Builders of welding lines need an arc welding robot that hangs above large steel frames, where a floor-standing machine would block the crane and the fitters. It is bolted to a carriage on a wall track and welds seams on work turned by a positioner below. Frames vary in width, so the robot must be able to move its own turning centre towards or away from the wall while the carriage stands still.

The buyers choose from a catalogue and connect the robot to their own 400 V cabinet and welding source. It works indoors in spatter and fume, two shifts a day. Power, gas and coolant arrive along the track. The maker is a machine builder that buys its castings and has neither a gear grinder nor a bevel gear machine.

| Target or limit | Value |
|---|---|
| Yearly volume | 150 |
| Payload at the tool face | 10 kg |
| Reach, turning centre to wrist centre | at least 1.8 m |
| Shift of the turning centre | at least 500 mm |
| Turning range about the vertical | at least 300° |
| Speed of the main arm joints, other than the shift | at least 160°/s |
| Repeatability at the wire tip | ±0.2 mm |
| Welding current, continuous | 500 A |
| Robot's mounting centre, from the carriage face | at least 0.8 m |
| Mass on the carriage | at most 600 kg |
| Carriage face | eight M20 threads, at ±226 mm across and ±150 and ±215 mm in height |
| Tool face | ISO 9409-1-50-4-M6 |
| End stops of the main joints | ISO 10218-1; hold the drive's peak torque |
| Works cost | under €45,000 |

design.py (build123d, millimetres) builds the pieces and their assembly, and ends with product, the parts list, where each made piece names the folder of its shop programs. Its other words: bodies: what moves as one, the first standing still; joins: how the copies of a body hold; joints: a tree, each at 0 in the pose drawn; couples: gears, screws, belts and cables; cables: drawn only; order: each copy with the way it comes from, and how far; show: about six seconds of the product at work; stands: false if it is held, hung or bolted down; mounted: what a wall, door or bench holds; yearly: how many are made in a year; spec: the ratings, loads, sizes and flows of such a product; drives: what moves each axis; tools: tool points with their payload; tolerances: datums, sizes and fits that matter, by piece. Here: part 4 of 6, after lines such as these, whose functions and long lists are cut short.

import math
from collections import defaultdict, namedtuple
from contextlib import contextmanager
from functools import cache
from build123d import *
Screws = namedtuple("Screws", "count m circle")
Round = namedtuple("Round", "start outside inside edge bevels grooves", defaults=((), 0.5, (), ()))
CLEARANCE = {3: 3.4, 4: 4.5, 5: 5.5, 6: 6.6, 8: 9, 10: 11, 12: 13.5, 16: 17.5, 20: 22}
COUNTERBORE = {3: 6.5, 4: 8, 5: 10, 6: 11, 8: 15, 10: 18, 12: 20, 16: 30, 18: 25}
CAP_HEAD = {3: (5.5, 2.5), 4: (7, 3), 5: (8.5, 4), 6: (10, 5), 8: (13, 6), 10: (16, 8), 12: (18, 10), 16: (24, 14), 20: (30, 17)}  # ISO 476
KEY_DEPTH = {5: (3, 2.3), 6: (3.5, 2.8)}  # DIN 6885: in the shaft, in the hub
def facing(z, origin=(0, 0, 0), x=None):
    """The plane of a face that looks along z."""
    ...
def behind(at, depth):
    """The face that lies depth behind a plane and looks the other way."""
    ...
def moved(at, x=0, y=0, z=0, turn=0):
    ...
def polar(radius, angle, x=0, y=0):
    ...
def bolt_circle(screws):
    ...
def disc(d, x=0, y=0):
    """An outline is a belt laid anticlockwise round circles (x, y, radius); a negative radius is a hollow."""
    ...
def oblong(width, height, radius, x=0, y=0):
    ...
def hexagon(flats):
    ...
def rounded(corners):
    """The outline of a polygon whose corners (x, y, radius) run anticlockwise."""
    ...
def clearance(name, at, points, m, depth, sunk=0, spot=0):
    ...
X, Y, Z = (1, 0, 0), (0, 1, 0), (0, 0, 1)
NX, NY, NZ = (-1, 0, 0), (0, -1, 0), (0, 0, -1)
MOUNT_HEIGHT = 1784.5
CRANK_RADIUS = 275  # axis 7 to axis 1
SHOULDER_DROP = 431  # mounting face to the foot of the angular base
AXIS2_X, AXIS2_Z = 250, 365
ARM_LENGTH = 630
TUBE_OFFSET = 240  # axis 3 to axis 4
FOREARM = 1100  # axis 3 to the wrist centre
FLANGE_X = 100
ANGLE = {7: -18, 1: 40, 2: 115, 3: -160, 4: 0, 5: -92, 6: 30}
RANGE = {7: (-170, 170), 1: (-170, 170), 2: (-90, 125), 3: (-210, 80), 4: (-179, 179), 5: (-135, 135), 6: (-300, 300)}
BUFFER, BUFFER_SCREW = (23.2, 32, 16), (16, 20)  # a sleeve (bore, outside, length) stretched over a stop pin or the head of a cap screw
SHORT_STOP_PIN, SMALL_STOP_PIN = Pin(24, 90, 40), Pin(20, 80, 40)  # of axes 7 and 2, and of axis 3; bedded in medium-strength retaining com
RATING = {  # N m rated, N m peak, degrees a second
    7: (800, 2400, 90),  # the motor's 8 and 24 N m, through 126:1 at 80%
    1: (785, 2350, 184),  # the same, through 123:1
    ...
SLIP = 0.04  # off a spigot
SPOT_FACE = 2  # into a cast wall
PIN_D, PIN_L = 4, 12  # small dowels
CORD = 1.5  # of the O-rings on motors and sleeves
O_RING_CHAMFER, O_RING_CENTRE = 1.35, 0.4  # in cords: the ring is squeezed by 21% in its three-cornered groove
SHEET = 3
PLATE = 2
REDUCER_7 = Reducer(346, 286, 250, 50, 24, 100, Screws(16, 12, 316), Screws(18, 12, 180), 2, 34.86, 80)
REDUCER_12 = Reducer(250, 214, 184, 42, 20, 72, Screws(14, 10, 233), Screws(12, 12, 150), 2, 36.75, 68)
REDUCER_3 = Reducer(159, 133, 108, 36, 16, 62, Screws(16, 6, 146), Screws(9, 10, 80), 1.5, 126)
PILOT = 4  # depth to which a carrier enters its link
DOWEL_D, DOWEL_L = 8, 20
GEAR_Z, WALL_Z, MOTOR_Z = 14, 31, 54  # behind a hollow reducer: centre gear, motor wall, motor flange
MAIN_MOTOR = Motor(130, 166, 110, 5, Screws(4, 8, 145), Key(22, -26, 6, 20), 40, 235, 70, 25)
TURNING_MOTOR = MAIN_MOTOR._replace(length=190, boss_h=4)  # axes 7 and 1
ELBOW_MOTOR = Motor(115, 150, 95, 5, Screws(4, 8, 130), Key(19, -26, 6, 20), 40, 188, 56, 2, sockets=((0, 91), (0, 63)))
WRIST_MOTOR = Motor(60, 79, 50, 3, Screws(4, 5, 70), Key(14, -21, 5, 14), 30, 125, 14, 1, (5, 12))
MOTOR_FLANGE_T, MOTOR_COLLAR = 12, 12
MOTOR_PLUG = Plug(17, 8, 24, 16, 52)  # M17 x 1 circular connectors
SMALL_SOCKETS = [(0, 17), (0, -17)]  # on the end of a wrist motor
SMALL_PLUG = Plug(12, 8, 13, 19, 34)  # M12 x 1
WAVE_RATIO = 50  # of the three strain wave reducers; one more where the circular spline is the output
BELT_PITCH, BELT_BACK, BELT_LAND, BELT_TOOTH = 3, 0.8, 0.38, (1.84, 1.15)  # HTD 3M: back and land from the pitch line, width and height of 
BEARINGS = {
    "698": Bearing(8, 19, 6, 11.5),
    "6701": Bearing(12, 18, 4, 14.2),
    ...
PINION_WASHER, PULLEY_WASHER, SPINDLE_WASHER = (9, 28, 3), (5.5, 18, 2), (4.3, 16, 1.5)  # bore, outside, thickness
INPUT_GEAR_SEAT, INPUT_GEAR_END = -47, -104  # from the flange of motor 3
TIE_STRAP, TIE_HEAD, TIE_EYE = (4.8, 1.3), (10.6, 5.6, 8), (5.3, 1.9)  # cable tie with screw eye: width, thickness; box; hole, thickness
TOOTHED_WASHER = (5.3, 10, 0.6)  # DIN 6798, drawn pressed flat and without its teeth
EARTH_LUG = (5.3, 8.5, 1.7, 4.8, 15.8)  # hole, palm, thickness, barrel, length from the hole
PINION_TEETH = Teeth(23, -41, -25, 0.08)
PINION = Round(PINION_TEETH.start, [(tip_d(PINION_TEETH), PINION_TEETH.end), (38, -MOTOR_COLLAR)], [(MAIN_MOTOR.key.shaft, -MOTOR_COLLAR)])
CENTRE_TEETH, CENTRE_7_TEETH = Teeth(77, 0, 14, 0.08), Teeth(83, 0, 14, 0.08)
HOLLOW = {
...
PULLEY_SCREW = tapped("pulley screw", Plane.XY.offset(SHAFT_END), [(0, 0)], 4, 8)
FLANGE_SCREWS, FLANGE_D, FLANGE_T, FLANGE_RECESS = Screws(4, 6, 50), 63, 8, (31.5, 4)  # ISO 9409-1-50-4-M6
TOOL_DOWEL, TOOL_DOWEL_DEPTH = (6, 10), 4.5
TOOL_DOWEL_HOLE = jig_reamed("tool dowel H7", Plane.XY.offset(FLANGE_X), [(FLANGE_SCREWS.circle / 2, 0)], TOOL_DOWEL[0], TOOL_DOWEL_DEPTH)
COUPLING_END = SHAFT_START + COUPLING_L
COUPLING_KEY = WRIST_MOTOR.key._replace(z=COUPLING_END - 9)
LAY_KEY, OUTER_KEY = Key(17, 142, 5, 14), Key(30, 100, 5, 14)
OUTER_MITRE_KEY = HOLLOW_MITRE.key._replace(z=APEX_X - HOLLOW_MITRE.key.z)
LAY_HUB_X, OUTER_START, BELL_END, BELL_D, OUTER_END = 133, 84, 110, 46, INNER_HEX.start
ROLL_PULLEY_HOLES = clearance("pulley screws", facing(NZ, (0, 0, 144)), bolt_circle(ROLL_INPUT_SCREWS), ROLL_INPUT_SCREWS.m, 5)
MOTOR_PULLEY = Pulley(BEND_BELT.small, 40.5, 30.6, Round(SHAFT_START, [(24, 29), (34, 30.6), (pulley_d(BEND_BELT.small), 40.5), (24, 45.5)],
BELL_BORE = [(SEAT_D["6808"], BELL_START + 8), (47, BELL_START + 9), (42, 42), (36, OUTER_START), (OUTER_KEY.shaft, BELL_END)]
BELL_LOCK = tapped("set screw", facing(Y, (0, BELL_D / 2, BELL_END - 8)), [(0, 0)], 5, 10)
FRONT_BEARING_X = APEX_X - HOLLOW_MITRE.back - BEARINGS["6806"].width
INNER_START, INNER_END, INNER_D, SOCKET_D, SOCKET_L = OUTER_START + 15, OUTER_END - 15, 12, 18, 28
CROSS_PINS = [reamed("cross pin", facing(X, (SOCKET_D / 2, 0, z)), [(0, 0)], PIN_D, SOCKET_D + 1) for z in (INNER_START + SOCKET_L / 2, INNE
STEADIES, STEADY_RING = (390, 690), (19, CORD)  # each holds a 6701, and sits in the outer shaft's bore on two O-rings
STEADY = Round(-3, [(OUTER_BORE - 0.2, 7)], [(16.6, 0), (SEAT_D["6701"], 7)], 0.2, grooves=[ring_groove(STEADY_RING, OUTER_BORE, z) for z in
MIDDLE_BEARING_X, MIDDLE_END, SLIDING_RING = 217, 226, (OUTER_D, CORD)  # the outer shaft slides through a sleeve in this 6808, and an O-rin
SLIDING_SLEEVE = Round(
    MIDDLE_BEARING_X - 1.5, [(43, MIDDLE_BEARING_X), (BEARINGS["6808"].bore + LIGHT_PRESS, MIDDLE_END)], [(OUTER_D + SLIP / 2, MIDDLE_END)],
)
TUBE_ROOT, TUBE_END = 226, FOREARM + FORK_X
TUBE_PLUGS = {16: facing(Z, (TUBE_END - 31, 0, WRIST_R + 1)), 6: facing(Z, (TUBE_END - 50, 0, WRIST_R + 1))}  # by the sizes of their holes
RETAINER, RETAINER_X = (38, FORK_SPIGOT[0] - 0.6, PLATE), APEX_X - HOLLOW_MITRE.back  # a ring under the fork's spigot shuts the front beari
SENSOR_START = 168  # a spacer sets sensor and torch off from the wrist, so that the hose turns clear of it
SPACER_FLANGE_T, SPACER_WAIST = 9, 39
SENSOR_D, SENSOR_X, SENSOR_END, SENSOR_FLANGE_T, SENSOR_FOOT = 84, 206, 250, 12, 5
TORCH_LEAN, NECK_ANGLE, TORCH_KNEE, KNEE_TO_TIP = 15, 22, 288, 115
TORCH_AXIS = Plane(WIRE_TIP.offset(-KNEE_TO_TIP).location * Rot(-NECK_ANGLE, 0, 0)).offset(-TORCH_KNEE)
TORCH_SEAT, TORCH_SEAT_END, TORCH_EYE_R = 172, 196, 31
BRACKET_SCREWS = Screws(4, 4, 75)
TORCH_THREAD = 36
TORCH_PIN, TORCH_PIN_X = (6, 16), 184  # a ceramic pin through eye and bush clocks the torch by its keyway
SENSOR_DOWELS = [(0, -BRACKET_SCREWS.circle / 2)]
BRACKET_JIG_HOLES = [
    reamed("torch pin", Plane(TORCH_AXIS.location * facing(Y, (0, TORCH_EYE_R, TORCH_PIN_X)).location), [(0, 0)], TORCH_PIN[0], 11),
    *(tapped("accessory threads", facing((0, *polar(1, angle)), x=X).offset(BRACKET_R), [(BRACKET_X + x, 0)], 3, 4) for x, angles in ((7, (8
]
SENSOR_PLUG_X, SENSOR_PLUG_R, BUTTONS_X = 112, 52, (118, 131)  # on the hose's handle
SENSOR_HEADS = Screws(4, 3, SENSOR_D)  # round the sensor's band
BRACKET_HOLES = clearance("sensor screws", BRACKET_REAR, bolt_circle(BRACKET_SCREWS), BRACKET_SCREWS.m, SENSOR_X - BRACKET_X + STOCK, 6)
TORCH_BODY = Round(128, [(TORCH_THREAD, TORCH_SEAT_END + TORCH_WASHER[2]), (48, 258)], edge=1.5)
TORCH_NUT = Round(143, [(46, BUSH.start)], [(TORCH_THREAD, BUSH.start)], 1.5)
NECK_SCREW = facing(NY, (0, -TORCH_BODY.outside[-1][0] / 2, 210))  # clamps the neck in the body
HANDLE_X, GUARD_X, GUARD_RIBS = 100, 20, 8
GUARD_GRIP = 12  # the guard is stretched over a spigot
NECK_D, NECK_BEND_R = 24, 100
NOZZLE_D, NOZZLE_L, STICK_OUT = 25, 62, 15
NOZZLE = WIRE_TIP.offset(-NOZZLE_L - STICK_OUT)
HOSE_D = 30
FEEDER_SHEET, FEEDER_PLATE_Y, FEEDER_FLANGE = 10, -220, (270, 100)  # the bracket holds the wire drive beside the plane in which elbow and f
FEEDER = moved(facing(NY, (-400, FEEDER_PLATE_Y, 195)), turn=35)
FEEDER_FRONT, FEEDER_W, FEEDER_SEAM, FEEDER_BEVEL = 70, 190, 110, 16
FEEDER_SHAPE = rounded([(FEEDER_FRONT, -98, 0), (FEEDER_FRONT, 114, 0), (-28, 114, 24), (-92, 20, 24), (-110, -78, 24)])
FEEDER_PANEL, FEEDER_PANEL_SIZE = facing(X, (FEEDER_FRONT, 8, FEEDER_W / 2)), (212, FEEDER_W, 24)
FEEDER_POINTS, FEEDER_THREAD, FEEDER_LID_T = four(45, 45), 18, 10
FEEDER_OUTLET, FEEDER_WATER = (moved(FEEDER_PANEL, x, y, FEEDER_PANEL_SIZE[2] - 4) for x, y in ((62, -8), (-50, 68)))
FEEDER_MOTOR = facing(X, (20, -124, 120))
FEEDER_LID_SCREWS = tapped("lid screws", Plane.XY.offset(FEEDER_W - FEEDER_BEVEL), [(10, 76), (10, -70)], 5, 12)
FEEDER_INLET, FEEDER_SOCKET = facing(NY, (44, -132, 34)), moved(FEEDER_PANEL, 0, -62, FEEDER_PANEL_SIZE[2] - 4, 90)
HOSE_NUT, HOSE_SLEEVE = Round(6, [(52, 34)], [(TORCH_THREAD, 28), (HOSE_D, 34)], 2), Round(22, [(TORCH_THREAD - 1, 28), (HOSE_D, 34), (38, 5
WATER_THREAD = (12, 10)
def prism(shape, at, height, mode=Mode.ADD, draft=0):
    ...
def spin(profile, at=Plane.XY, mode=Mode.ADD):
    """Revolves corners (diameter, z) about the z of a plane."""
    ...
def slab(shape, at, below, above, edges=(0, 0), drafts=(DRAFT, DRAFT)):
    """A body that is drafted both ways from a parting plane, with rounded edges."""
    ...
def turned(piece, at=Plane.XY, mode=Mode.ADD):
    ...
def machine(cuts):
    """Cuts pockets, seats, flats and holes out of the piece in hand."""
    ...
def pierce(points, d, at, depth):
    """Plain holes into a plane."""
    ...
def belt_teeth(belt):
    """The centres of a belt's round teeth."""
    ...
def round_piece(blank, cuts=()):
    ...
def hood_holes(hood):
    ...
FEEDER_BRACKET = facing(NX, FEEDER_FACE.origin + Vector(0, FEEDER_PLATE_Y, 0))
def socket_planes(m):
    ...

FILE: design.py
def make_collision_sensor():
    flange_end = SENSOR_START + SENSOR_FLANGE_T
    with BuildPart() as sensor:
        steps = [(FLANGE_RECESS[0] - SLIP, SENSOR_START), (FLANGE_D, flange_end), (38, SENSOR_X - 4), (FLANGE_D + 1 - SLIP, SENSOR_X), (SENSOR_D, SENSOR_X + 12), (SENSOR_D - 3, SENSOR_END)]
        turned(Round(SENSOR_START - 3, steps, edge=0.8))
        pierce(bolt_circle(FLANGE_SCREWS), COUNTERBORE[6], Plane.XY.offset(SENSOR_END), SENSOR_END - SENSOR_START - SENSOR_FOOT)
        pierce(bolt_circle(FLANGE_SCREWS), CLEARANCE[6], Plane.XY.offset(flange_end), SENSOR_FLANGE_T)
        pierce([(FLANGE_SCREWS.circle / 2, 0)], TOOL_DOWEL[0], facing(NZ, (0, 0, SENSOR_START)), 6)
        pierce(bolt_circle(BRACKET_SCREWS), BRACKET_SCREWS.m, facing(NZ, (0, 0, SENSOR_X)), 9)
        pierce(SENSOR_DOWELS, PIN_D, Plane.XY.offset(SENSOR_X), -PIN_L / 2 - 1)
        for x, y in bolt_circle(SENSOR_HEADS):
            head = facing((x, y, 0), (x, y, SENSOR_X + 6), Z)
            turned(Round(-1, [(CAP_HEAD[SENSOR_HEADS.m][0], 2)]), head)
            prism(hexagon(CAP_HEAD[SENSOR_HEADS.m][1]), head.offset(2), -1.5, Mode.SUBTRACT)
    return sensor.part


def fluted(blank, start, count):
    d, end = blank.outside[-1]
    with BuildPart() as piece:
        turned(blank)
        pierce(bolt_circle(Screws(count, 0, d + 5)), 8, Plane.XY.offset(end), end - start)
    return piece.part


def make_torch_body():
    with BuildPart() as body:
        add(fluted(TORCH_BODY, 222, 6))
        turned(Round(-2, [(CAP_HEAD[6][0], 1.5)]), NECK_SCREW)
        prism(hexagon(CAP_HEAD[6][1]), NECK_SCREW.offset(1.5), -3, Mode.SUBTRACT)
        slot = [(0, -z, (TORCH_PIN[0] + SLIP) / 2) for z in (TORCH_BODY.start, TORCH_PIN_X + 2)]
        prism(slot, facing(Y).offset(TORCH_EYE_R - TORCH_PIN[1] - 0.5), TORCH_PIN[0], Mode.SUBTRACT)
    return body.part


def make_torch_nut():
    return fluted(TORCH_NUT, TORCH_NUT.start + 5, 10)


def make_hose_end():
    with BuildPart() as handle:
        turned(Round(HANDLE_X - GUARD_GRIP, [(HOSE_D + 1, HANDLE_X), (48, TORCH_NUT.start - 20), (44, TORCH_NUT.start)], [(12, TORCH_BODY.start - 1), (TORCH_THREAD, TORCH_NUT.start)], 0.8))
        turned(Round(20, [(11, 34), (9.5, SENSOR_PLUG_R)], edge=1), facing(NX, (0, 0, SENSOR_PLUG_X)))
        for z in BUTTONS_X:  # wire inching and gas test
            turned(Round(20, [(10, 27)], edge=1), facing(Y, (0, 0, z)))
        for way in (X, NX):  # blanking caps
            turned(Round(19, [(14, 23)]), facing(way, (0, 0, BUTTONS_X[1])))
    return handle.part


def make_bend_guard():
    pitch = (HANDLE_X - GUARD_X) / GUARD_RIBS
    ribs = [step for k in range(GUARD_RIBS) for step in ((39 + 0.7 * k, GUARD_X + (k + 0.7) * pitch), (HOSE_D + 4, GUARD_X + (k + 1) * pitch))]
    return round_piece(Round(GUARD_X, ribs, [(HOSE_D + 0.6, HANDLE_X)], 0.8))


def make_torch_neck():
    """The ways for wire, gas and water inside the bought torch are left undrawn"""
    start = TORCH_AXIS.offset(TORCH_BODY.outside[-1][1])
    with BuildPart() as neck:
        with BuildLine():
            FilletPolyline(start.origin, TORCH_AXIS.offset(TORCH_KNEE).origin, NOZZLE.origin, radius=NECK_BEND_R)
        with BuildSketch(start):
            Circle(NECK_D / 2)
        sweep()
    return neck.part


def make_gas_nozzle():
    with BuildPart() as nozzle:
        outside = [(0, 0), (NOZZLE_D + 2, 0), (NOZZLE_D + 2, 10), (NOZZLE_D, 11), (NOZZLE_D, NOZZLE_L - 16), (NOZZLE_D - 5, NOZZLE_L)]
        spin([*outside, (16, NOZZLE_L), (16, 30), (8, 30), (6, NOZZLE_L - 2), (1.2, NOZZLE_L - 2), (1.2, NOZZLE_L + STICK_OUT), (0, NOZZLE_L + STICK_OUT)])
    return nozzle.part


def make_grommet(bore, hole):
    return round_piece(Round(-3, [(hole + 6, 0), (hole, SHEET), (hole + 6, SHEET + 3)], [(bore, SHEET + 3)], 1))


def make_wire_drive():
    length, width, depth = FEEDER_PANEL_SIZE
    panel = FEEDER_PANEL.offset(depth - 4)
    with BuildPart() as drive:
        add(slab(oblong(length, width, 14), FEEDER_PANEL, 0, depth, (0, 4), (0, 0)))
        prism(oblong(length - 20, width - 20, 6), panel, 4, Mode.SUBTRACT)
        add(slab(oblong(76, 80, 12, 6), FEEDER_MOTOR, 0, FEEDER_FRONT - FEEDER_MOTOR.origin.X, drafts=(0, 0)))  # worm gear
        turned(Round(30, [(50, 78), (62, 140), (56, 152), (24, 158)], edge=2), moved(FEEDER_MOTOR, -4))  # motor
        prism(FEEDER_SHAPE, Plane.XY, FEEDER_W, Mode.SUBTRACT)
        prism(FEEDER_SHAPE, Plane.XY, FEEDER_SEAM)
        for x, y in FEEDER_LID_SCREWS.points:
            prism(disc(12, x, y), FEEDER_LID_SCREWS.at, -FEEDER_SEAM)
        pierce(FEEDER_LID_SCREWS.points, FEEDER_LID_SCREWS.m, FEEDER_LID_SCREWS.at, FEEDER_LID_SCREWS.depth)
        for x in (30, 62):  # wire inching and gas test
            turned(Round(0, [(20, 3), (14, 8)], edge=1), moved(panel, x, 62))
        turned(Round(0, [(46, HOSE_NUT.start), (TORCH_THREAD, HOSE_SLEEVE.start)]), FEEDER_OUTLET)
        turned(Round(-38, [(SUPPLY_EYE + 6, -24), (SUPPLY_EYE, 0)], edge=2), FEEDER_INLET)
        prism(disc(MOTOR_PLUG.thread), FEEDER_SOCKET, MOTOR_PLUG.socket_h)
        pierce(FEEDER_POINTS, 8, facing(NZ), FEEDER_THREAD)
        pierce([(0, 0)], WATER_THREAD[0], FEEDER_WATER, WATER_THREAD[1] + 2)
    return drive.part


def make_wire_drive_lid():
    """It covers the four rollers, which are left undrawn"""
    top = Plane.XY.offset(FEEDER_W)
    with BuildPart() as cover:
        prism(FEEDER_SHAPE, top, FEEDER_SEAM - FEEDER_W)
        chamfer(cover.faces().sort_by(Axis.Z)[-1].edges().sort_by(Axis.X)[:-1], FEEDER_BEVEL)
        prism(rounded([(64, -91, 0), (64, 108, 0), (-25, 108, 18), (-86, 18, 18), (-103, -73, 18)]), top.offset(-FEEDER_BEVEL), -FEEDER_W, Mode.SUBTRACT)
        prism(rounded([(50, -56, 6), (50, 20, 6), (-48, 20, 6), (-66, -44, 6)]), top, -3, Mode.SUBTRACT)
        machine([clearance("lid screws", top, FEEDER_LID_SCREWS.points, FEEDER_LID_SCREWS.m, FEEDER_BEVEL, FEEDER_BEVEL - FEEDER_LID_T)])
    return cover.part


# ================================================================ how copies are placed, joined and put in order

PLACES, BODIES = defaultdict(list), defaultdict(list)
JOINS, JOINTS, COUPLES, DRIVES, CABLES = [], [], [], [], []
BENCHES = [[]]  # the order of assembly, and after it the groups that are being built aside
PLUGS = {}


def on(link, plane):
    return Plane(link.location * plane.location)


def xyz(vector):
    return [round(v, 6) for v in vector]


def place(piece, body, at, points=((0, 0),)):
    first = len(PLACES[piece]) + 1
    PLACES[piece] += [at.location * Pos(x, y) for x, y in points]
    names = [f"{piece}-{first + k}" for k in range(len(points))]
    BODIES[body] += names
    return names


def put(names, at, travel):
    """A step of the order. travel: along the plane's z, or moves (x, y, z) in its axes from the place outward."""
    if isinstance(travel, list):
        way = {"path": [xyz(at.from_local_coords(move) - at.origin) for move in travel]}
    else:
        way = {"from": xyz(at.z_dir * math.copysign(1, travel)), "travel": abs(travel)} if travel else {}
    BENCHES[-1].append({"put": names, **way})


def fit(piece, body, at, travel=0, points=((0, 0),), **joins):
    names = place(piece, body, at, points)
    put(names, at, travel)
    JOINS.extend([name, other, kind] for name in names for kind, other in joins.items())
    return names[0]


def fit_unit(parts, travel=0):
    """The parts (piece, body, plane) of one bought unit go in together."""
    names = [place(*part)[0] for part in parts]
    put(names, parts[0][2], travel)
    return names


@contextmanager
def built_aside(name, at, travel):
    BENCHES.append([])
    yield
    steps = BENCHES.pop()
    BENCHES[-1].append({"group": name, "steps": steps})
    put([f"@{name}"], at, travel)


def screws(body, seat, points, m, length, head="Cap", travel=0):
    return fit(f"{head} screw M{m}x{length}", body, seat, travel or length + 1, points)


def screws_in(body, link, holes, length, above=0, head="Cap", travel=0):
    return screws(body, on(link, holes.at).offset(above - holes.sunk), holes.points, holes.m, length, head, travel)


def bearing(size, at, inner_body, outer_body, travel, shaft=None, bore=None, on_shaft="press", preload=0):
    rings = fit_unit([(f"Bearing {size} inner ring", inner_body, at.offset(preload)), (f"Bearing {size} outer ring", outer_body, at)], travel)
    JOINS.extend([ring, seat, kind] for ring, seat, kind in zip(rings, (shaft, bore), (on_shaft, "press")) if seat)
    return rings


def o_ring(bore, cord, body, seat, travel):
    """seat: the face of the spigot's flange, looking along the spigot."""
    fit(f"O-ring {bore}x{cord}", body, seat.offset(O_RING_CENTRE * cord), travel)


def grooved_rings(ring, blank, body, at, travel):
    for _, _, z, _ in blank.grooves:
        fit("O-ring {}x{}".format(*ring), body, at.offset(z), travel)


def parallel_key(key, body, at, shaft):
    seat = moved(at, key.shaft / 2 - KEY_DEPTH[key.width][0], 0, key.z)
    fit(f"Key {key.width}x{key.length}", body, seat, [(key.width, 0, 0)], press=shaft)


def hinge(name, parent, at, moves=None, **more):
    JOINTS.append({"name": name, "type": "hinge", "on": parent, "moves": moves or name, "at": xyz(at.origin), "axis": xyz(at.z_dir), **more})


def couple(follows, drive, ratio, follower, driver, **more):
    COUPLES.append({"follows": follows, "drive": drive, "ratio": ratio, "between": [follower, driver], **more})


def belt_couple(follows, drive, follower, driver, belt):
    COUPLES.append({"follows": follows, "drive": drive, "between": [follower, driver], "belt": belt})


def meshed(at, count, mate, mate_count):
    """A gear's plane, turned so that its gaps take the teeth of its mate."""
    contact = (at.origin + at.z_dir + mate.origin + mate.z_dir) / 2
    own, other = angle_to(at, contact), angle_to(mate, contact)
    sense = moved(at, turn=own).y_dir.dot(moved(mate, turn=other).y_dir)
    return moved(at, turn=own - (sense * other * mate_count + 180) / count)


def angle_to(at, point):
    """The angle at which a point lies about a plane's z."""
    p = at.to_local_coords(point)
    return math.degrees(math.atan2(p.Y, p.X))


def belted(at, face, belt, end):
    """A pulley's plane, turned so that a groove takes the tooth at its end (min or max) of the belt."""
    return moved(at, turn=angle_to(at, face.from_local_coords(end(belt_teeth(belt)))))


def copies(name, piece):
    return [spot * piece for spot in PLACES[name]]



BOOM = Plane.XY.offset(MOUNT_HEIGHT)
BASE = Plane(BOOM.location * Rot(0, 180, 0))
CRANK = moved(BASE, turn=ANGLE[7])
SHOULDER = moved(CRANK, CRANK_RADIUS, 0, SHOULDER_DROP, ANGLE[1])
ARM = Plane(SHOULDER.location * Pos(AXIS2_X, 0, AXIS2_Z) * Rot(0, ANGLE[2], 0))
ELBOW = Plane(ARM.location * Pos(0, 0, ARM_LENGTH) * Rot(0, ANGLE[3], 0))
TUBE = Plane(ELBOW.location * Pos(0, 0, TUBE_OFFSET) * Rot(ANGLE[4], 0, 0))
WRIST = moved(TUBE, FOREARM)
SWING = Plane(WRIST.location * Rot(0, ANGLE[5], 0))
TOOL = Plane(SWING.location * Rot(ANGLE[6], 0, 0))
LINKS = {"base": BASE, "crank": CRANK, "shoulder": SHOULDER, "arm": ARM, "elbow": ELBOW, "tube": TUBE, "swing": SWING, "tool": TOOL}

for axis, parent, child, way in zip(ANGLE, LINKS, list(LINKS)[1:], (Z, Z, Y, Y, X, Y, X)):
    hinge(f"axis {axis}", parent, on(LINKS[child], facing(way)), child, range=[end - ANGLE[axis] for end in RANGE[axis]])


# ================================================================ drives


def servo_motor(axis, name, m, body, at, shaft, travel=0):
    """A motor with its brake, encoder and key; shaft is the plane of its rotor."""
    turning = f"rotor {axis}"
    stator, rotor, *_ = fit_unit([(f"{name} stator", body, at), (f"{name} rotor", turning, shaft), (f"{name} brake", body, at), (f"{name} encoder", body, at)], travel)
    parallel_key(m.key, turning, shaft, rotor)
    if m is not WRIST_MOTOR:
        o_ring(m.spigot, CORD, body, behind(at, 0), m.shaft_l + 5)
    hinge(turning, "tube" if axis == 6 else body, shaft)  # rotor 6 turns as one with the inner shaft, whose angle counts from the tube
    rated, peak, speed = RATING[axis]
    DRIVES.append({"joint": f"axis {axis}", "by": [stator, rotor], "rated": rated, "peak": peak, "speed": speed, "brake": True, **({"with": "axis 4"} if axis in (5, 6) else {})})
    return rotor


def plug_in(axis, piece, plug, body, sockets):
    for socket in sockets:
        fit(piece, body, socket, plug.socket_h + 1)
    PLUGS[axis] = [(body, socket.from_local_coords((plug.length, 0, plug.height)), socket.x_dir) for socket in sockets]


def motor_plugs(axis, m, body, at, turn=0):
    plug_in(axis, "Motor plug", MOTOR_PLUG, body, [moved(on(at, socket), turn=turn) for socket in socket_planes(m)])


def wrist_motor_plugs(axis):
    """Each points toward its port on the distributor."""
    sockets = [moved(WRIST_MOTORS[axis], x, y, WRIST_MOTOR.length) for x, y in SMALL_SOCKETS]
    ports = [socket.to_local_coords(DISTRIBUTOR.from_local_coords(port)) for socket, port in zip(sockets, DISTRIBUTOR_PORTS[axis])]
    plug_in(axis, "Wrist motor plug", SMALL_PLUG, "elbow", [on(ELBOW, moved(socket, turn=math.degrees(math.atan2(port.Y, port.X)))) for socket, port in zip(sockets, ports)])


def reducer(axis, name, r, body, joint, link, link_joint, wheel=None):
    """A cycloidal reducer with its O-ring; a hollow one has a seal and a centre gear too."""
    if wheel:
        seat = seal_seat(r, joint)
        fit("Large sleeve seal" if axis == 7 else "Sleeve seal", body, seat.at.offset(-seat.depth), 20, press=BODIES[body][0])  # its lip faces the grease
    with built_aside(f"reducer {axis}", joint, -r.length - 20):
        parts = [(f"{name} case", body, joint), (f"{name} carrier", link, link_joint)] + [(f"{name} input tube", f"input {axis}", joint)] * bool(wheel)
        case, carrier, *tube = fit_unit(parts)
        o_ring(r.body, r.cord, body, joint.offset(r.seat), r.length)
        if wheel:
            wheel = fit(wheel, f"input {axis}", joint.offset(r.length + GEAR_Z), 20)
            screws_in(f"input {axis}", joint.offset(r.length + GEAR_Z), CENTRE_GEAR_HOLES[r], 16)
            hinge(f"input {axis}", body, joint)
            couple(f"input {axis}", f"axis {axis}", -r.ratio, tube[0], case if axis == 1 else carrier, unit=True)
    return wheel or case


def sleeve(piece, r, link, joint, travel):
    """joint: on the carrier, which turns with the link."""
    fit(f"{piece} sleeve", link, joint, -travel)
    o_ring(HOLLOW[r].flange, CORD, link, behind(joint, 0), 10)
    o_ring(*PORT_RING, link, behind(moved(joint, *HOLLOW[r].port), 0), 10)
    fit(f"{piece} liner", link, joint, -travel)


def carrier_dowel(r, body, joint, casting):
    fit(f"Diamond pin {DOWEL_D}x{DOWEL_L}", body, on(LINKS[body], joint).offset(-DOWEL_L / 2), DOWEL_L, [(r.carrier_screws.circle / 2, 0)], press=casting)


def carrier_screws(r, body, joint, length, travel=0):
    screws_in(body, LINKS[body], carrier_holes(r, joint), length, head="Washer", travel=travel)
    if r.sleeve:
        port = grease_port(r, joint)
        fit("Grease plug", body, on(LINKS[body], port.at).offset(-port.sunk), 12, port.points)


def case_screws(r, body, joint, length):
    screws(body, behind(joint, r.flange_t - r.seat), bolt_circle(r.case_screws), r.case_screws.m, length)


def main_motor(axis, r, body, joint, at, wheel, teeth, plug_turn=0):
    name, m = ("Main motor", MAIN_MOTOR) if axis == 2 else ("Turning motor", TURNING_MOTOR)
    shaft, turning = Plane(at.origin, joint.x_dir, joint.z_dir), f"rotor {axis}"
    fit("Grease plug", body, motor_wall(r, joint), 10, HOLLOW[r].grease)
    with built_aside(f"motor {axis}", at, 300):
        servo_motor(axis, name, m, body, at, shaft)
        pinion = fit("Motor pinion", turning, shaft, -40)
        fit("Pinion washer", turning, behind(shaft, -PINION.start), 10)
        screws(turning, behind(shaft, PINION_WASHER[2] - PINION.start), [(0, 0)], 8, 20)
        motor_plugs(axis, m, body, at, plug_turn)
    screws(body, at.offset(MOTOR_FLANGE_T), bolt_circle(m.screws), m.screws.m, 25)
    couple(turning, f"input {axis}", -teeth.count / PINION_TEETH.count, pinion, wheel)


def lid(piece, body, at, points, m, length, thickness, travel=20):
    fit(piece, body, at, travel)
    screws(body, at.offset(thickness), points, m, length, "Button")


def motor_hood(piece, body, motor, hood):
    rim = on(motor, hood.rim)
    fit(f"Pillar M5x{hood.pillar}", body, motor.offset(hood.motor.length), 10, hood.points)
    put(place(piece, body, rim), motor, 170)
    screws_in(body, rim, hood_holes(hood), 12, head="Button")


def dowel_pair(size, body, face, points, piece):
    """A round pin and a diamond pin, pressed halfway into a face; the diamond's lands lie across the line between them."""
    (_, length), second = size, moved(face, *points[1])
    fit("Dowel {}x{}".format(*size), body, face.offset(-length / 2), length, points[:1], press=piece)
    fit("Diamond pin {}x{}".format(*size), body, moved(second, z=-length / 2, turn=angle_to(second, face.from_local_coords(points[0]))), length, press=piece)


def on_pillar(body, wall, height, *layers):
    """layers: (piece, thickness), from the pillar to the screw's head."""
    foot = on(LINKS[body], wall).offset(-SPOT_FACE)
    fit(f"Pillar M5x{height}", body, foot, 10)
    for piece, thickness in layers:
        fit(piece, body, foot.offset(height), 5)
        height += thickness
    screws(body, foot.offset(height), [(0, 0)], 5, 8, "Button")


def harness_tie(body, tie):
    on_pillar(body, tie.at, tie.pillar, (f"Cable tie {tie.bundle}", TIE_EYE[1]))


def earth_stud(body, wall):
    on_pillar(body, wall, EARTH_PILLAR, ("Earth lug", EARTH_LUG[2]), ("Toothed washer", TOOTHED_WASHER[2]))


def buffers(body, holes):
    for x, y in holes.points:
        seat = moved(on(LINKS[body], holes.at), x, y, -holes.sunk)
        fit("Stop buffer", body, seat, 20, press=screws(body, seat, [(0, 0)], *BUFFER_SCREW))


def stop_pins(piece, pin, body, seats, casting):
    for seat in seats:
        floor = on(LINKS[body], seat.at).offset(-seat.depth)
        name = fit(piece, body, floor, pin.length + 5, glue=casting)
        if pin.d > BUFFER[0]:
            fit("Stop buffer", body, floor.offset(pin.length - BUFFER[2]), 20, press=name)

# ================================================================ assembly, from the base out


def build_base():
    joint, box = on(BASE, JOINT_7), on(BASE, BOX_FACE)
    base = fit("Base", "base", BASE)
    stop_pins("Short stop pin", STOP_7_PIN, "base", [STOP_7_SEAT], base)
    wheel = reducer(7, "Large reducer", REDUCER_7, "base", joint, "crank", on(CRANK, JOINT_7), "Large centre gear")
    case_screws(REDUCER_7, "base", joint, 45)
    sleeve("Long cable", REDUCER_7, "crank", on(CRANK, JOINT_7), 180)
    main_motor(7, REDUCER_7, "base", joint, on(BASE, MOTOR_7), wheel, CENTRE_7_TEETH)
    harness_tie("base", BASE_TIE)
    earth_stud("base", BASE_STUD)
    fit(f"Pillar M3x{STANDOFF_H}", "base", on(BASE, BOARD).offset(-STANDOFF_H), 10, BOARD_POINTS)
    lid("Brake board", "base", on(BASE, BOARD), BOARD_POINTS, 3, 6, BOARD_T, 60)
    lid("Connector plate", "base", box, BOX_POINTS, 5, 12, BOX_PLATE_T)
    for x, y in CONNECTOR_POINTS:
        fit_unit([(piece, "base", moved(box, x, y, BOX_PLATE_T)) for piece in ("Connector housing", "Connector hood")], 30)
    screws("base", box.offset(BOX_PLATE_T + 4), CONNECTOR_HOLES, 4, 8)
    lid("Name plate", "base", on(BASE, NAME_FACE), NAME_POINTS, 3, 6, PLATE)
    fit("Rating plate", "base", BASE, [(*polar(10, sum(RATING_PLATE_ANGLES) / 2), 0)], glue="Base-1")


def build_crank():
    with built_aside("crank", CRANK, 40):
        crank = fit("Crank", "crank", CRANK)
        carrier_dowel(REDUCER_7, "crank", JOINT_7, crank)
        carrier_dowel(REDUCER_12, "crank", CRANK_JOINT_1, crank)
        buffers("crank", buffer_holes(BUFFER_7))
        stop = on(CRANK, STOP_1)
        pin = fit("Stop pin", "crank", stop, STOP_SEAT_L + 5)
        fit("Stop buffer", "crank", stop.offset(STOP_PIN_L), 20, press=pin)
        fit("Pulley washer", "crank", stop, 5, STOP_KEEPER.points)
        screws_in("crank", CRANK, STOP_KEEPER, 12, PULLEY_WASHER[2])
    carrier_screws(REDUCER_7, "crank", JOINT_7, 45)
    harness_tie("crank", CRANK_TIE)
    earth_stud("crank", CRANK_STUD)
    lid("Lower lid", "crank", on(CRANK, LOWER_LID), LOWER_LID_POINTS, 5, 12, SHEET)


def build_shoulder():
    joint_1, joint_2, motor_2 = (on(SHOULDER, at) for at in (JOINT_1, JOINT_2, MOTOR_2))
    with built_aside("shoulder", SHOULDER, 40):
        fit("Angular base", "shoulder", SHOULDER)
        wheel = reducer(1, "Main reducer", REDUCER_12, "shoulder", joint_1, "crank", on(CRANK, CRANK_JOINT_1), "Centre gear")
        fit("Bright ring", "shoulder", SHOULDER, -60)
        screws_in("shoulder", SHOULDER, RING_HOLES, 55, head="Small washer")
        sleeve("Cable", REDUCER_12, "crank", on(CRANK, CRANK_JOINT_1), 150)
        main_motor(1, REDUCER_12, "shoulder", joint_1, on(SHOULDER, MOTOR_1), wheel, CENTRE_TEETH, -90)
    carrier_screws(REDUCER_12, "crank", CRANK_JOINT_1, 45, [(0, 0, 195), (400, 0, 0)])
    lid("Upper lid", "crank", on(CRANK, UPPER_LID), UPPER_LID_POINTS, 5, 12, SHEET, [(0, 0, 3), (150, 0, 0)])
    wheel = reducer(2, "Main reducer", REDUCER_12, "shoulder", joint_2, "arm", on(ARM, ARM_JOINT_2), "Centre gear")
    case_screws(REDUCER_12, "shoulder", joint_2, 40)
    sleeve("Cable", REDUCER_12, "arm", on(ARM, ARM_JOINT_2), 150)
    harness_tie("shoulder", SHOULDER_TIE)
    harness_tie("shoulder", SUPPLY_TIE)
    main_motor(2, REDUCER_12, "shoulder", joint_2, motor_2, wheel, CENTRE_TEETH)
    motor_hood("Motor hood", "shoulder", motor_2, MAIN_HOOD)
    lid("Zero plate", "shoulder", on(SHOULDER, MARK_FACE), MARK_POINTS, 4, 8, PLATE)


def build_arm_and_elbow():
    joint, motor = on(ELBOW, JOINT_3), on(ELBOW, MOTOR_3)
    with built_aside("arm", ARM, [(0, 40, 0)]):
        arm = fit("Pivot arm", "arm", ARM)
        carrier_dowel(REDUCER_12, "arm", ARM_JOINT_2, arm)
        carrier_dowel(REDUCER_3, "arm", ARM_JOINT_3, arm)
        stop_pins("Short stop pin", SHORT_STOP_PIN, "arm", STOP_2_SEATS, arm)
        buffers("arm", ARM_BUFFERS)
    carrier_screws(REDUCER_12, "arm", ARM_JOINT_2, 45)
    harness_tie("arm", ARM_TIE)
    earth_stud("arm", ARM_STUD)
    o_ring(*FACE_RING, "arm", behind(on(ARM, ARM_JOINT_3), 0), -10)
    fit("Slot grommet", "arm", on(ARM, ARM_JOINT_3).offset(PILOT - SOFT_SHEET - 0.5), 15, press="Pivot arm-1")
    with built_aside("elbow", joint, 40):
        housing = fit("Elbow housing", "elbow", ELBOW)
        stop_pins("Small stop pin", SMALL_STOP_PIN, "elbow", [STOP_3_SEAT], housing)
        fit("Loop trough", "elbow", ELBOW, [(0, 120, 0)], glue=housing)
        case = reducer(3, "Elbow reducer", REDUCER_3, "elbow", joint, "arm", on(ARM, ARM_JOINT_3))
        case_screws(REDUCER_3, "elbow", joint, 30)
        with built_aside("motor 3", motor, 260):
            servo_motor(3, "Elbow motor", ELBOW_MOTOR, "elbow", motor, motor)
            pinion = fit("Elbow reducer input gear", "rotor 3", motor, -40)
            screws("rotor 3", behind(motor, -INPUT_GEAR_SEAT), [(0, 0)], 8, 20)
            motor_plugs(3, ELBOW_MOTOR, "elbow", motor, 90)
        screws("elbow", motor.offset(MOTOR_FLANGE_T), bolt_circle(ELBOW_MOTOR.screws), ELBOW_MOTOR.screws.m, 25)
        fit("Grease plug", "elbow", on(ELBOW, GREASE_3.at), 10, GREASE_3.points)
        couple("rotor 3", "axis 3", REDUCER_3.ratio, pinion, case, unit=True)
        build_forearm()
        motor_hood("Elbow hood", "elbow", motor, ELBOW_HOOD)
    carrier_screws(REDUCER_3, "arm", ARM_JOINT_3, 40)
    for piece, cover in (("Hub cover", HUB_COVER), ("Elbow cover", ELBOW_COVER)):
        lid(piece, "arm", on(ARM, cover.at), cover.points, 5, 12, SHEET, 30)


# Each pulley and gear of the wrist trains is set by the belt or gear that it meets.
ROLL, TWIST = on(TUBE, Plane.YZ), on(TOOL, Plane.YZ)
DRIVE_AXES = {axis: on(ELBOW, moved(Plane.YZ, *at)) for axis, at in DRIVE_AT.items()}
ROLL_RUN, BEND_RUN = on(ELBOW, ROLL_BELT_FACE), on(ELBOW, BEND_BELT_FACE)
CHEEK_RUNS, FORK_HUBS = [on(WRIST, moved(at, CROSS_X)) for at in CHEEKS], [on(WRIST, facing(way)) for way in (NY, Y)]
ROLL_IN, LAY = belted(ROLL, ROLL_RUN, ROLL_BELT, min), belted(DRIVE_AXES[4], ROLL_RUN, ROLL_BELT, max)
BEND_IN, TWIST_IN = (belted(at, run, CHEEK_BELT, max) for at, run in zip(FORK_HUBS, CHEEK_RUNS))
BEND_CROSS, TWIST_CROSS = (belted(moved(at, CROSS_X), run, CHEEK_BELT, min) for at, run in zip(FORK_HUBS, CHEEK_RUNS))
OUTER_APEX = meshed(behind(ROLL, -APEX_X), HOLLOW_MITRE.count, BEND_CROSS, LARGE_MITRE.count)
INNER_APEX = meshed(behind(ROLL, -APEX_X), SMALL_MITRE.count, TWIST_CROSS, SMALL_MITRE.count)
OUTER, INNER = behind(OUTER_APEX, -APEX_X), behind(INNER_APEX, -APEX_X)
BELL_LEAD = angle_to(belted(OUTER, BEND_RUN, BEND_BELT, min), OUTER.origin + OUTER.x_dir)
FITTED_BEND_BELT = BEND_BELT._replace(lead=math.radians(BELL_LEAD) * pitch_r(BEND_BELT.large) % BELT_PITCH)
BEND_MOTOR = belted(DRIVE_AXES[5], BEND_RUN, FITTED_BEND_BELT, max)
TWIST_GEAR = meshed(FORK_HUBS[1], FLANGED_MITRE.count, TWIST, SMALL_MITRE.count)
PIN = f"Dowel {PIN_D}x{PIN_L}"


def wrist_motor(axis, shaft):
    """A motor with its pulley, or with one half of its coupling."""
    motor, turning = on(ELBOW, WRIST_MOTORS[axis]), f"rotor {axis}"
    with built_aside(f"motor {axis}", motor, 60):
        rotor = servo_motor(axis, "Wrist motor", WRIST_MOTOR, "elbow", motor, Plane(motor.origin, shaft.x_dir, motor.z_dir))
        if axis == 5:
            end = shaft.offset(MOTOR_PULLEY.blank.outside[-1][1])
            fit("Motor pulley", turning, shaft, 25, glue=rotor)
            fit("Pulley washer", turning, end, 10)
            screws(turning, end.offset(PULLEY_WASHER[2]), [(0, 0)], *WRIST_MOTOR.end_thread)
        else:
            fit("Coupling hub", turning, shaft.offset(SHAFT_START), 25, glue=rotor)
            fit("Coupling spider", turning, shaft.offset(SHAFT_START), 15)
    if axis == 5:
        fit("Nut plate", "elbow", behind(motor, PLATE_T), 40)
    screws("elbow", motor.offset(MOTOR_FLANGE_T), bolt_circle(WRIST_MOTOR.screws), WRIST_MOTOR.screws.m, 30 if axis == 5 else 20)


def coupling_hub(body, at, shaft):
    parallel_key(COUPLING_KEY, body, at, shaft)
    fit("Coupling hub", body, behind(at, -COUPLING_END), 25, glue=shaft)


def cheek_idler(name, run):
    at, ((_, foot), (_, top)) = moved(run, *CHEEK_BELT.idler), SHORT_ECCENTRIC.outside
    with built_aside(name, at, 20):
        eccentric = fit("Short eccentric", "tube", at)
        fit("Bearing 698", "tube", at.offset(foot), 10, press=eccentric)  # its outer ring idles on the belt's back; drawn in one piece
    screws("tube", at.offset(top), [(-IDLER_THROW, 0)], 3, 16, "Button")


def spaced_bearings(at, inner_body, outer_body, shaft, bore=None, preload=0):
    """Two 6903 with a spacer between the inner rings and one between the outer."""
    bearing("6903", at.offset(SPINDLE_BEARINGS[0]), inner_body, outer_body, 70, shaft, bore, preload=preload)
    fit("Spindle spacer", outer_body, at, 60)
    fit("Preload spacer" if preload else "Inner spacer", inner_body, at, 60)
    bearing("6903", at.offset(SPINDLE_BEARINGS[1]), inner_body, outer_body, 20, shaft, bore)


def build_wrist_drives():
    plate = fit("Motor plate", "elbow", ELBOW)
    fit("Journal", "elbow", DRIVE_AXES[6], 10, press=plate)
    for axis, shaft in ((4, moved(LAY, turn=90)), (5, BEND_MOTOR), (6, moved(INNER, turn=90))):
        wrist_motor(axis, shaft)
    lid("Distributor", "elbow", on(ELBOW, DISTRIBUTOR), DISTRIBUTOR_POINTS, 4, 8, PLATE, 50)
    fit("Bend belt", "elbow", BEND_RUN.offset(BELT_LEVEL), 30)
    with built_aside("inner shaft", INNER, 30):
        middle = fit("Inner shaft", "rotor 6", INNER)
        for k, x in enumerate(STEADIES, 1):
            with built_aside(f"steady {k}", INNER, INNER_END - x + 10):
                steady = fit("Steady", "outer shaft", OUTER.offset(x))
                bearing("6701", OUTER.offset(x), "rotor 6", "outer shaft", 10, middle, steady, "glue")
                grooved_rings(STEADY_RING, STEADY, "outer shaft", OUTER.offset(x), 12)
        rear_end = fit("Inner shaft rear end", "rotor 6", INNER, -30, glue=middle)
        front_end = fit("Inner shaft front end", "rotor 6", INNER, 30, glue=middle)
        for hole in CROSS_PINS:
            fit(f"Dowel {PIN_D}x{SOCKET_D}", "rotor 6", on(INNER, hole.at).offset(-SOCKET_D), SOCKET_D + 1, press=middle)
        bearing("6802", INNER.offset(OUTER_START), "rotor 6", "outer shaft", -35, rear_end)
        coupling_hub("rotor 6", INNER, rear_end)
    with built_aside("outer shaft", OUTER, 1120):
        shaft = fit("Outer shaft", "outer shaft", OUTER)
        parallel_key(OUTER_KEY, "outer shaft", OUTER, shaft)
        bell = fit("Bell pulley", "outer shaft", OUTER, -30, press=shaft)
        screws_in("outer shaft", OUTER, BELL_LOCK, (BELL_D - OUTER_KEY.shaft) // 2, head="Set")
        bearing("6808", OUTER.offset(BELL_BORE[0][1] - BEARINGS["6808"].width), "elbow", "outer shaft", -15, bore=bell)
        bearing("6802", OUTER.offset(OUTER_END - BEARINGS["6802"].width), "rotor 6", "outer shaft", 30, front_end, shaft, "glue")


def build_tube():
    tube = fit("Arm tube", "tube", TUBE)
    carrier = fit("Middle bearing carrier", "tube", ROLL, -30, press=tube)
    with built_aside("middle bearing", ROLL, -30):
        sliding = fit("Sliding sleeve", "outer shaft", OUTER)
        grooved_rings(SLIDING_RING, SLIDING_SLEEVE, "outer shaft", OUTER, 10)
        bearing("6808", OUTER.offset(MIDDLE_BEARING_X), "outer shaft", "tube", 15, sliding, carrier)
    _, ring, generator = fit_unit([("Roll reducer case", "elbow", DRIVE_AXES[6]), ("Roll reducer ring", "tube", ROLL), ("Roll reducer input", "input 4", ROLL_IN)], -20)
    screws("tube", behind(ROLL, -ROLL_RING_X), bolt_circle(TUBE_SCREWS), TUBE_SCREWS.m, 30)
    cover = fit("Nose cover", "elbow", ELBOW, [(-80, 0, 0)])
    screws_in("elbow", ELBOW, ROLL_CASE_HOLES, 25)
    fit("Roll pulley", "input 4", ROLL_IN, -15)
    screws_in("input 4", ROLL_IN, ROLL_PULLEY_HOLES, 10)
    fit("Roll belt", "elbow", ROLL_RUN.offset(BELT_LEVEL), 15)
    with built_aside("lay shaft", LAY, -80):  # its bearings are pressed on by their inner rings, and slide into the cover with it
        shaft = fit("Lay shaft", "rotor 4", LAY)
        parallel_key(LAY_KEY, "rotor 4", LAY, shaft)
        fit("Lay pulley", "rotor 4", LAY, 80, glue=shaft)
        spaced_bearings(LAY.offset(LAY_BEARING_X - SPINDLE_BEARINGS[0]), "rotor 4", "elbow", shaft)
        coupling_hub("rotor 4", LAY, shaft)
    pivot = on(ELBOW, ROLL_ECCENTRIC)
    with built_aside("roll idler", pivot, 100):
        eccentric = fit("Long eccentric", "elbow", pivot)
        fit("Bearing 698", "elbow", moved(pivot, ROLL_THROW, 0, IDLER_STUB.outside[0][1]), 10, press=eccentric)
    for lock in NOSE_LOCKS:
        screws_in("elbow", ELBOW, lock, LOCK_SCREW[1], head="Set", travel=50)
    hinge("input 4", "elbow", ROLL_IN)
    couple("input 4", "axis 4", -WAVE_RATIO, generator, ring, unit=True)


def build_forearm():
    plate, tube, outer_shaft = on(ELBOW, PLATE_REAR), "Arm tube-1", "Outer shaft-1"
    dowel_pair((PIN_D, PIN_L), "elbow", plate.offset(-PLATE_T), PLATE_DOWELS, "Elbow housing-1")
    with built_aside("wrist drives", plate, 1300):
        build_wrist_drives()
    screws_in("elbow", ELBOW, PLATE_HOLES, 25)
    for axis in DRIVE_AT:
        wrist_motor_plugs(axis)
    dowel_pair((PIN_D, PIN_L), "elbow", on(ELBOW, NOSE_FACE), NOSE_DOWELS, "Elbow housing-1")
    with built_aside("tube", ROLL, 1100):
        build_tube()
    screws_in("elbow", ELBOW, NOSE_HOLES, 40)
    with built_aside("front bearing", ROLL, 70):
        carrier = fit("Front bearing carrier", "tube", ROLL)
        bearing("6806", OUTER.offset(FRONT_BEARING_X), "outer shaft", "tube", 10, outer_shaft, carrier, "glue")
    fit("Bearing retainer", "tube", ROLL.offset(RETAINER_X), 60)
    fit("Retainer shim", "tube", ROLL.offset(RETAINER_X + RETAINER[2]), 60)
    parallel_key(OUTER_MITRE_KEY, "outer shaft", OUTER, outer_shaft)
    fit("Hollow mitre gear", "outer shaft", OUTER_APEX, -60, glue=outer_shaft)
    shimmed_mitre("Mitre shim", "Small mitre gear", "rotor 6", INNER_APEX, "Inner shaft front end-1", ROLL.z_dir * 10)
    for d, at in TUBE_PLUGS.items():
        fit(f"Hole plug {d}", "tube", on(TUBE, at), 10, press=tube)
    fit("Screw plug", "elbow", on(ELBOW, NOSE_PLUG.at).offset(-NOSE_PLUG.sunk), 20)
    lid("Side plate", "elbow", on(ELBOW, FLANK), SIDE_PLATE_POINTS, 4, 8, PLATE)
    lid("Top plate", "elbow", on(ELBOW, TOP_FACE), TOP_PLATE_POINTS, 4, 8, PLATE)
    lid("Rear cap", "elbow", on(ELBOW, REAR_FACE), CAP_POINTS, 5, 12, SHEET, 40)


def shimmed_mitre(shim, piece, body, at, shaft, way_out):
    path = [(0, 0, -15), tuple(at.to_local_coords(at.origin + way_out))]
    fit(shim, body, at.offset(MITRE_BACK), path)
    fit(piece, body, at, path, glue=shaft)


def cross_shaft(body, at, mitre):
    """A short shaft goes in from outside, through its seal; the inner bearing slides on from the flange, and then the mitre gear."""
    fork, way_out = "Wrist fork-1", WRIST.x_dir * -100
    fit("Cross shaft seal", "tube", behind(at, -SHAFT_BEARINGS[1]), -15, press=fork)
    with built_aside(body, at, 40):
        shaft = fit("Bevel shaft", body, at)
        bearing("6902", at.offset(SHAFT_BEARINGS[1]), body, "tube", 30, shaft, fork)
    fit("Small circlip", "tube", at.offset(SHAFT_CLIP), 15)
    bearing("6802", at.offset(SHAFT_BEARINGS[0]), body, "tube", [(0, 0, -21), tuple(at.to_local_coords(at.origin + way_out))], shaft, on_shaft="glue")
    shimmed_mitre("Mitre shim", mitre, body, at, shaft, way_out)


def build_swing_body():
    body = fit("Swing body", "swing", SWING)
    spaced_bearings(TWIST, "tool", "swing", "Spindle-1", body, SPINDLE_PRELOAD)
    fit("End shim", "swing", TWIST.offset(SPINDLE_SHOULDER), 15)
    fit("Circlip", "swing", TWIST.offset(SPINDLE_SHOULDER + END_SHIM[2]), 15)
    fit("Spindle seal", "swing", behind(TWIST, -SPINDLE_SEAL_X), -10, press=body)
    spindle = fit("Spindle", "tool", TWIST, 90)
    shimmed_mitre("Spindle shim", "Small mitre gear", "tool", TWIST, spindle, SWING.y_dir * 50)
    fit("Spindle washer", "tool", behind(TWIST, -SMALL_MITRE.nose), 70)
    screws("tool", behind(TWIST, SPINDLE_WASHER[2] - SMALL_MITRE.nose), [(0, 0)], 4, 10)
    fit("Screw plug", "swing", on(SWING, SWING_PLUG.at).offset(-SWING_PLUG.sunk), 25)
    fit("Swing seal", "swing", behind(FORK_HUBS[1], -SWING_HALF), -10, press=body)


def cheek_drive(axis, cap, blank, at, run, cross, wave, generator):
    """The cap that clamps a reducer and carries its input shaft, and the belt that drives it from the cross shaft."""
    name, turning = cap.split()[0].lower(), f"input {axis}"
    shaft = f"Input shaft-{axis - 4}"
    with built_aside(f"{name} cap", at, 30):
        cap = fit(cap, "tube", at)
        grooved_rings(CAP_RING, blank, "tube", at, -20)
        bearing("6901", wave.offset(INPUT_BEARINGS[0]), turning, "tube", -10, shaft, cap)
        fit("Input seal", "tube", behind(at, -INPUT_BEARINGS[1]), -15, press=cap)
        fit("Input shaft", turning, wave, 30, glue=generator)
        bearing("6901", wave.offset(INPUT_BEARINGS[1]), turning, "tube", 20, shaft, cap)
    screws_in("tube", at, CAP_HOLES, 30)
    large = fit("Cheek pulley", f"{name} cross shaft", cross, 15, glue=f"Bevel shaft-{axis - 4}")
    belt = fit("Cheek belt", "tube", run.offset(CHEEK_BELT_Z - FORK_HALF_W), 15)
    small = fit("Input pulley", turning, wave, 15, glue=shaft)
    for body, end in ((f"{name} cross shaft", cross), (turning, wave)):
        lid("Spindle washer", body, end.offset(PULLEY_SEAT), PULLEY_SCREW.points, PULLEY_SCREW.m, 8, SPINDLE_WASHER[2])
    cheek_idler(f"{name} cheek idler", run)
    hinge(turning, "tube", wave)
    hinge(f"{name} cross shaft", "tube", cross)
    belt_couple(f"{name} cross shaft", turning, large, small, belt)

def build_wrist():
    dowel_pair((PIN_D, PIN_L), "tube", ROLL.offset(TUBE_END), FORK_DOWELS, "Arm tube-1")
    with built_aside("wrist", ROLL, 80):
        fit("Wrist fork", "tube", WRIST)
        cross_shaft("bend cross shaft", BEND_CROSS, "Large mitre gear")
        cross_shaft("twist cross shaft", TWIST_CROSS, "Small mitre gear")
        for plug in FORK_PLUGS:
            fit("Grease plug", "tube", on(WRIST, plug.at), 10)
        with built_aside("swing body", ROLL, 120):
            build_swing_body()
        near, far = FORK_HUBS
        swing = on(SWING, facing(NY))
        for x, y in UNIT_DOWELS:  # the seat centres the reducer, so both pins only clock it
            fit("Diamond pin {}x{}".format(*UNIT_DOWEL), "swing", moved(swing, x, y, BEND_UNIT.output - UNIT_DOWEL[1] / 2, 90), UNIT_DOWEL[1], press="Swing body-1")
        _, bend, bend_wave = fit_unit([("Bend reducer ring", "tube", near), ("Bend reducer output", "swing", swing), ("Bend wave generator", "input 5", BEND_IN)], 40)
        screws_in("swing", SWING, SWING_HOLES, 30, travel=75)
        with built_aside("reducer 6", far, 40):
            _, twist, twist_wave = fit_unit([("Twist reducer ring", "tube", far), ("Twist reducer output", "twist gear", TWIST_GEAR), ("Twist wave generator", "input 6", TWIST_IN)])
            fit("Flanged mitre gear", "twist gear", TWIST_GEAR, -10)
            screws_in("twist gear", TWIST_GEAR, MITRE_FLANGE_HOLES, 8)
        hinge("twist gear", "swing", TWIST_GEAR)
        couple("input 5", "axis 5", -WAVE_RATIO - 1, bend_wave, bend, unit=True)
        couple("twist gear", "axis 6", -1, "Flanged mitre gear-1", "Small mitre gear-3")
        couple("input 6", "twist gear", WAVE_RATIO + 1, twist_wave, twist, unit=True)
        cheek_drive(5, "Bend cap", BEND_CAP, near, CHEEK_RUNS[0], BEND_CROSS, BEND_IN, bend_wave)
        cheek_drive(6, "Twist cap", TWIST_CAP, far, CHEEK_RUNS[1], TWIST_CROSS, TWIST_IN, twist_wave)
    for side, points in ((1, FORK_POINTS[:2]), (-1, FORK_POINTS[2:])):
        screws("tube", ROLL.offset(TUBE_END + FORK_FLANGE_T), points, 5, 25, travel=[(0, 0, 26), (40 * side, 0, 0)])
    for cheek, strap, tab in zip(*([on(WRIST, at) for at in faces] for faces in (CHEEKS, STRAPS, TABS))):
        fit("Cheek cover", "tube", cheek, 15)
        screws_in("tube", cheek, CHEEK_HOLES, 16)
        for x, y in CHEEK_PORT.points:
            lid("Sealing washer", "tube", moved(cheek, x, y, CHEEK_T), [(0, 0)], CHEEK_PORT.m, 4, PORT_WASHER[2])
        lid("Flange plate", "tube", strap, STRAP_POINTS, 4, 8, PLATE)
        lid("Fork plate", "tube", tab, [(0, 0)], 4, 8, PLATE)
    # The concentric shafts make the wrist a differential: the controller turns motor 5 with axis 4, and motor 6 with axes 4 and 5.
    hinge("outer shaft", "tube", OUTER)
    couple("outer shaft", "bend cross shaft", 1, "Hollow mitre gear-1", "Large mitre gear-1")
    couple("rotor 6", "twist cross shaft", -1, "Small mitre gear-1", "Small mitre gear-2")
    belt_couple("rotor 4", "input 4", "Lay pulley-1", "Roll pulley-1", "Roll belt-1")
    belt_couple("rotor 5", "outer shaft", "Motor pulley-1", "Bell pulley-1", "Bend belt-1")


TORCH = on(TOOL, TORCH_AXIS)
GUIDE = on(on(ELBOW, GUIDE_FACE), facing(X, (0, 0, GUIDE_H)))


def build_welding_kit():
    fit("Dowel {}x{}".format(*TOOL_DOWEL), "tool", TWIST.offset(FLANGE_X - TOOL_DOWEL_DEPTH), 12, [(FLANGE_SCREWS.circle / 2, 0)], press="Spindle-1")
    with built_aside("torch spacer", TWIST, 20):
        spacer = fit("Torch spacer", "tool", TWIST)
        fit("Diamond pin {}x{}".format(*TOOL_DOWEL), "tool", TWIST.offset(SENSOR_START - TOOL_DOWEL[1] / 2), 12, TOOL_DOWEL_HOLE.points, press=spacer)
    for x, y in bolt_circle(FLANGE_SCREWS):  # each is laid into the waist from the side
        screws("tool", TWIST.offset(FLANGE_X + SPACER_FLANGE_T), [(x, y)], FLANGE_SCREWS.m, 16, travel=[(0, 0, 17), (x, y, 0)])
    with built_aside("torch", TWIST, 20):
        bracket = fit("Torch bracket", "tool", TOOL)
        fit(PIN, "tool", TWIST.offset(SENSOR_X - PIN_L / 2), PIN_L, SENSOR_DOWELS, press=bracket)
        fit("Collision sensor", "tool", TWIST, 60)
        screws_in("tool", TOOL, BRACKET_HOLES, 20)
        fit("Insulating bush", "tool", TORCH, -35)
        fit("Torch pin", "tool", on(TOOL, BRACKET_JIG_HOLES[0].at).offset(-TORCH_PIN[1]), 20, glue=bracket)
        fit("Insulating washer", "tool", TORCH.offset(TORCH_SEAT_END), 10)
        fit_unit([("Torch body", "tool", TORCH), ("Torch neck", "tool", TOOL), ("Gas nozzle", "tool", on(TOOL, NOZZLE))], 80)
        fit("Torch nut", "tool", TORCH, -45)
        hose_end = fit("Hose end", "tool", TORCH, -20)
        fit("Bend guard", "tool", TORCH, -20, press=hose_end)
    screws("tool", TWIST.offset(SENSOR_START + SENSOR_FOOT), bolt_circle(FLANGE_SCREWS), FLANGE_SCREWS.m, 12)
    lid("Hose guide", "elbow", on(ELBOW, GUIDE_FACE), GUIDE_POINTS, 5, 12, SHEET)
    fit("Hose grommet", "elbow", GUIDE, -15)
    with built_aside("wire drive", on(SHOULDER, FEEDER_FACE), 30):
        fit("Wire drive bracket", "shoulder", on(SHOULDER, FEEDER_BRACKET))
        feeder = on(SHOULDER, FEEDER)
        fit("Wire drive", "shoulder", feeder, 20)
        screws("shoulder", behind(feeder, FEEDER_SHEET), FEEDER_POINTS, 8, 25)
        fit("Wire drive lid", "shoulder", feeder, FEEDER_W - FEEDER_SEAM + 5)
        screws_in("shoulder", feeder, FEEDER_LID_SCREWS, 20, FEEDER_LID_T)
        fit("Water coupling", "shoulder", on(feeder, FEEDER_WATER), 20)
        fit_unit([(piece, "shoulder", on(feeder, FEEDER_OUTLET)) for piece in ("Hose nut", "Hose sleeve")], 20)
        plug_in("wire", "Motor plug", MOTOR_PLUG, "shoulder", [on(feeder, FEEDER_SOCKET)])
    screws("shoulder", on(SHOULDER, FEEDER_FACE).offset(FEEDER_SHEET), FEEDER_FACE_POINTS, 8, 25)


def build_boom():
    back = on(BOOM, facing(Y, (0, BOOM_BACK_Y, (BOOM_TOP + BOOM_BOTTOM) / 2)))
    with built_aside("boom", BOOM, 450):
        mount = fit("Boom mount", "base", BOOM)
        rib = fit("Boom rib", "base", on(BOOM, facing(NY, (0, BOOM_RIB_Y, MOUNT_TOP))), [(0, 20, 0)], weld=mount)
        sides = [fit("Boom side", "base", on(BOOM, Plane.YZ.offset(x)), [(20, 20, 0)], weld=mount) for x in (-BOOM_W / 2, BOOM_W / 2 - BOOM_T)]
        floor = fit("Boom floor", "base", on(BOOM, BOOM_FLOOR), -20)
        roof = fit("Boom roof", "base", moved(BOOM, 0, BOOM_BACK_Y, MOUNT_TOP + BOOM_RIB_H), 30)
        plate = fit("Boom back", "base", back, 20)
        JOINS.extend([piece, side, "weld"] for piece in (rib, floor, roof, plate) for side in sides)
        tow_arm = fit("Tow arm", "base", on(BOOM, moved(Plane.YZ, TOW_Y, MOUNT_TOP + BOOM_RIB_H + BOOM_T, BOOM_T - BOOM_W / 2)), 20, weld=roof)
        JOINS.append([tow_arm, sides[0], "weld"])
        dowel_pair(BASE_DOWEL, "base", behind(BOOM, 0), BASE_DOWELS, mount)
    screws_in("base", BASE, BASE_HOLES, 45)
    hood = BOOM.offset(MOUNT_TOP + GASKET_GAP)
    fit("Hood gasket", "base", BOOM.offset(MOUNT_TOP), 250)
    lid("Base hood", "base", hood, MOUNT_HOOD_POINTS, 5, 12, SHEET, 250)
    fit("Lid grommet", "base", on(hood, MOUNT_HOOD_EYE).offset(-SHEET), 15)
    screws("base", behind(back, 0), BACK_PLATE_POINTS, 20, 50)


for build in (build_base, build_boom, build_crank, build_shoulder, build_arm_and_elbow, build_wrist, build_welding_kit):
    build()


POWER_D, FEEDBACK_D, LEAD_D, SIGNAL_D, EARTH_D, CONTROL_D = 10, 7, 5, 3.5, 4, 8
TRUNK_POWER_D, TRUNK_FEEDBACK_D, TRUNK_PITCH = 14, 11, 12.7  # the pair that serves motors 3 to 6
BEND_RATIO = 3.1
BUNDLE_BEND = BEND_RATIO * TRUNK_POWER_D
SUPPLY_BEND = BEND_RATIO * SUPPLY_D
# Harness and welding supply pass axes 7 and 1 side by side. They are torsion cables (360 degrees a metre), free over 0.6 m at each axis, which twists them by 290 at most.
ARCH_Y, ARCH_Z, ARCH_BENDS = 118, -77, (38, 50, 60)  # the harness arches up into the base's hood
SUPPLY_SHARE = -8  # y of the supply on axis 7
LANES = {  # power and feedback, or the earths of crank and arm: x and z in the base's tie, x and y on axis 7
    1: [(-11.5, -5, -15.8, 8.4), (-4, -10.5, -19.7, 0)],
    2: [(11.5, -5.5, 16.3, 8), (4, -10.5, 19.9, -0.4)],
    "trunk": [(-6.4, 6, -5, 16.5), (6.4, 6, 7.6, 14.3)],
    "earth": [(0, -4.5, -19.8, -7), (0.5, 13, 3, 23)],
}
# In the loop of axis 3 the pair has no jackets: nine thin strands roll there, at eight diameters or more.
STRAND_D, STRAND_PITCH = 5, 5.1
STRANDS = [[(-1, 0), (0, 0), (1, 0), (-1, 1), (1, 1)], [(0, 1), (-1, 2), (0, 2), (1, 2)]]  # power, feedback: place across the trough, layer
TRUNK_LANES = [(-4.8, 3.6), (5.6, -4.2), (4.7, 4.5)]  # power, feedback and earth on their way to axis 2: x and y in the bay
PINS_X = {7: (38, 38), 1: (-33, -30), 2: (26, 29), "trunk": (-17, 15)}  # and in the connectors
RUBBER, GREEN_YELLOW = "black rubber", "#9dbb2a plastic"
Corner = namedtuple("Corner", "body point bend", defaults=(0,))  # bend: that of the bundle in which the cable runs


def way(body, *points):
    return [Corner(body, LINKS[body].from_local_coords(p)) for p in points]


def runs_of(corners):
    return [(b.point - a.point).normalized() for a, b in zip(corners, corners[1:])]


def cable_through(d, through, finish=RUBBER):
    CABLES.append({"d": d, "finish": finish, "through": [[body, xyz(point), xyz(heading.normalized())] for body, point, heading in through]})


def bent(d, corners):
    """Points and headings along a way of straight runs and round bends."""
    runs = runs_of(corners)
    through = [(*corners[0][:2], runs[0])]
    for (body, corner, bend), arrive, leave in zip(corners[1:], runs, runs[1:]):
        reach = (bend or BEND_RATIO * d) * math.tan(math.radians(arrive.get_angle(leave)) / 2)
        through += [(body, corner - arrive * reach, arrive), (body, corner + leave * reach, leave)] if reach > 0.5 else [(body, corner, leave)]
    return through + [(*corners[-1][:2], runs[-1])]


def cable(d, corners, finish=RUBBER):
    cable_through(d, bent(d, corners), finish)
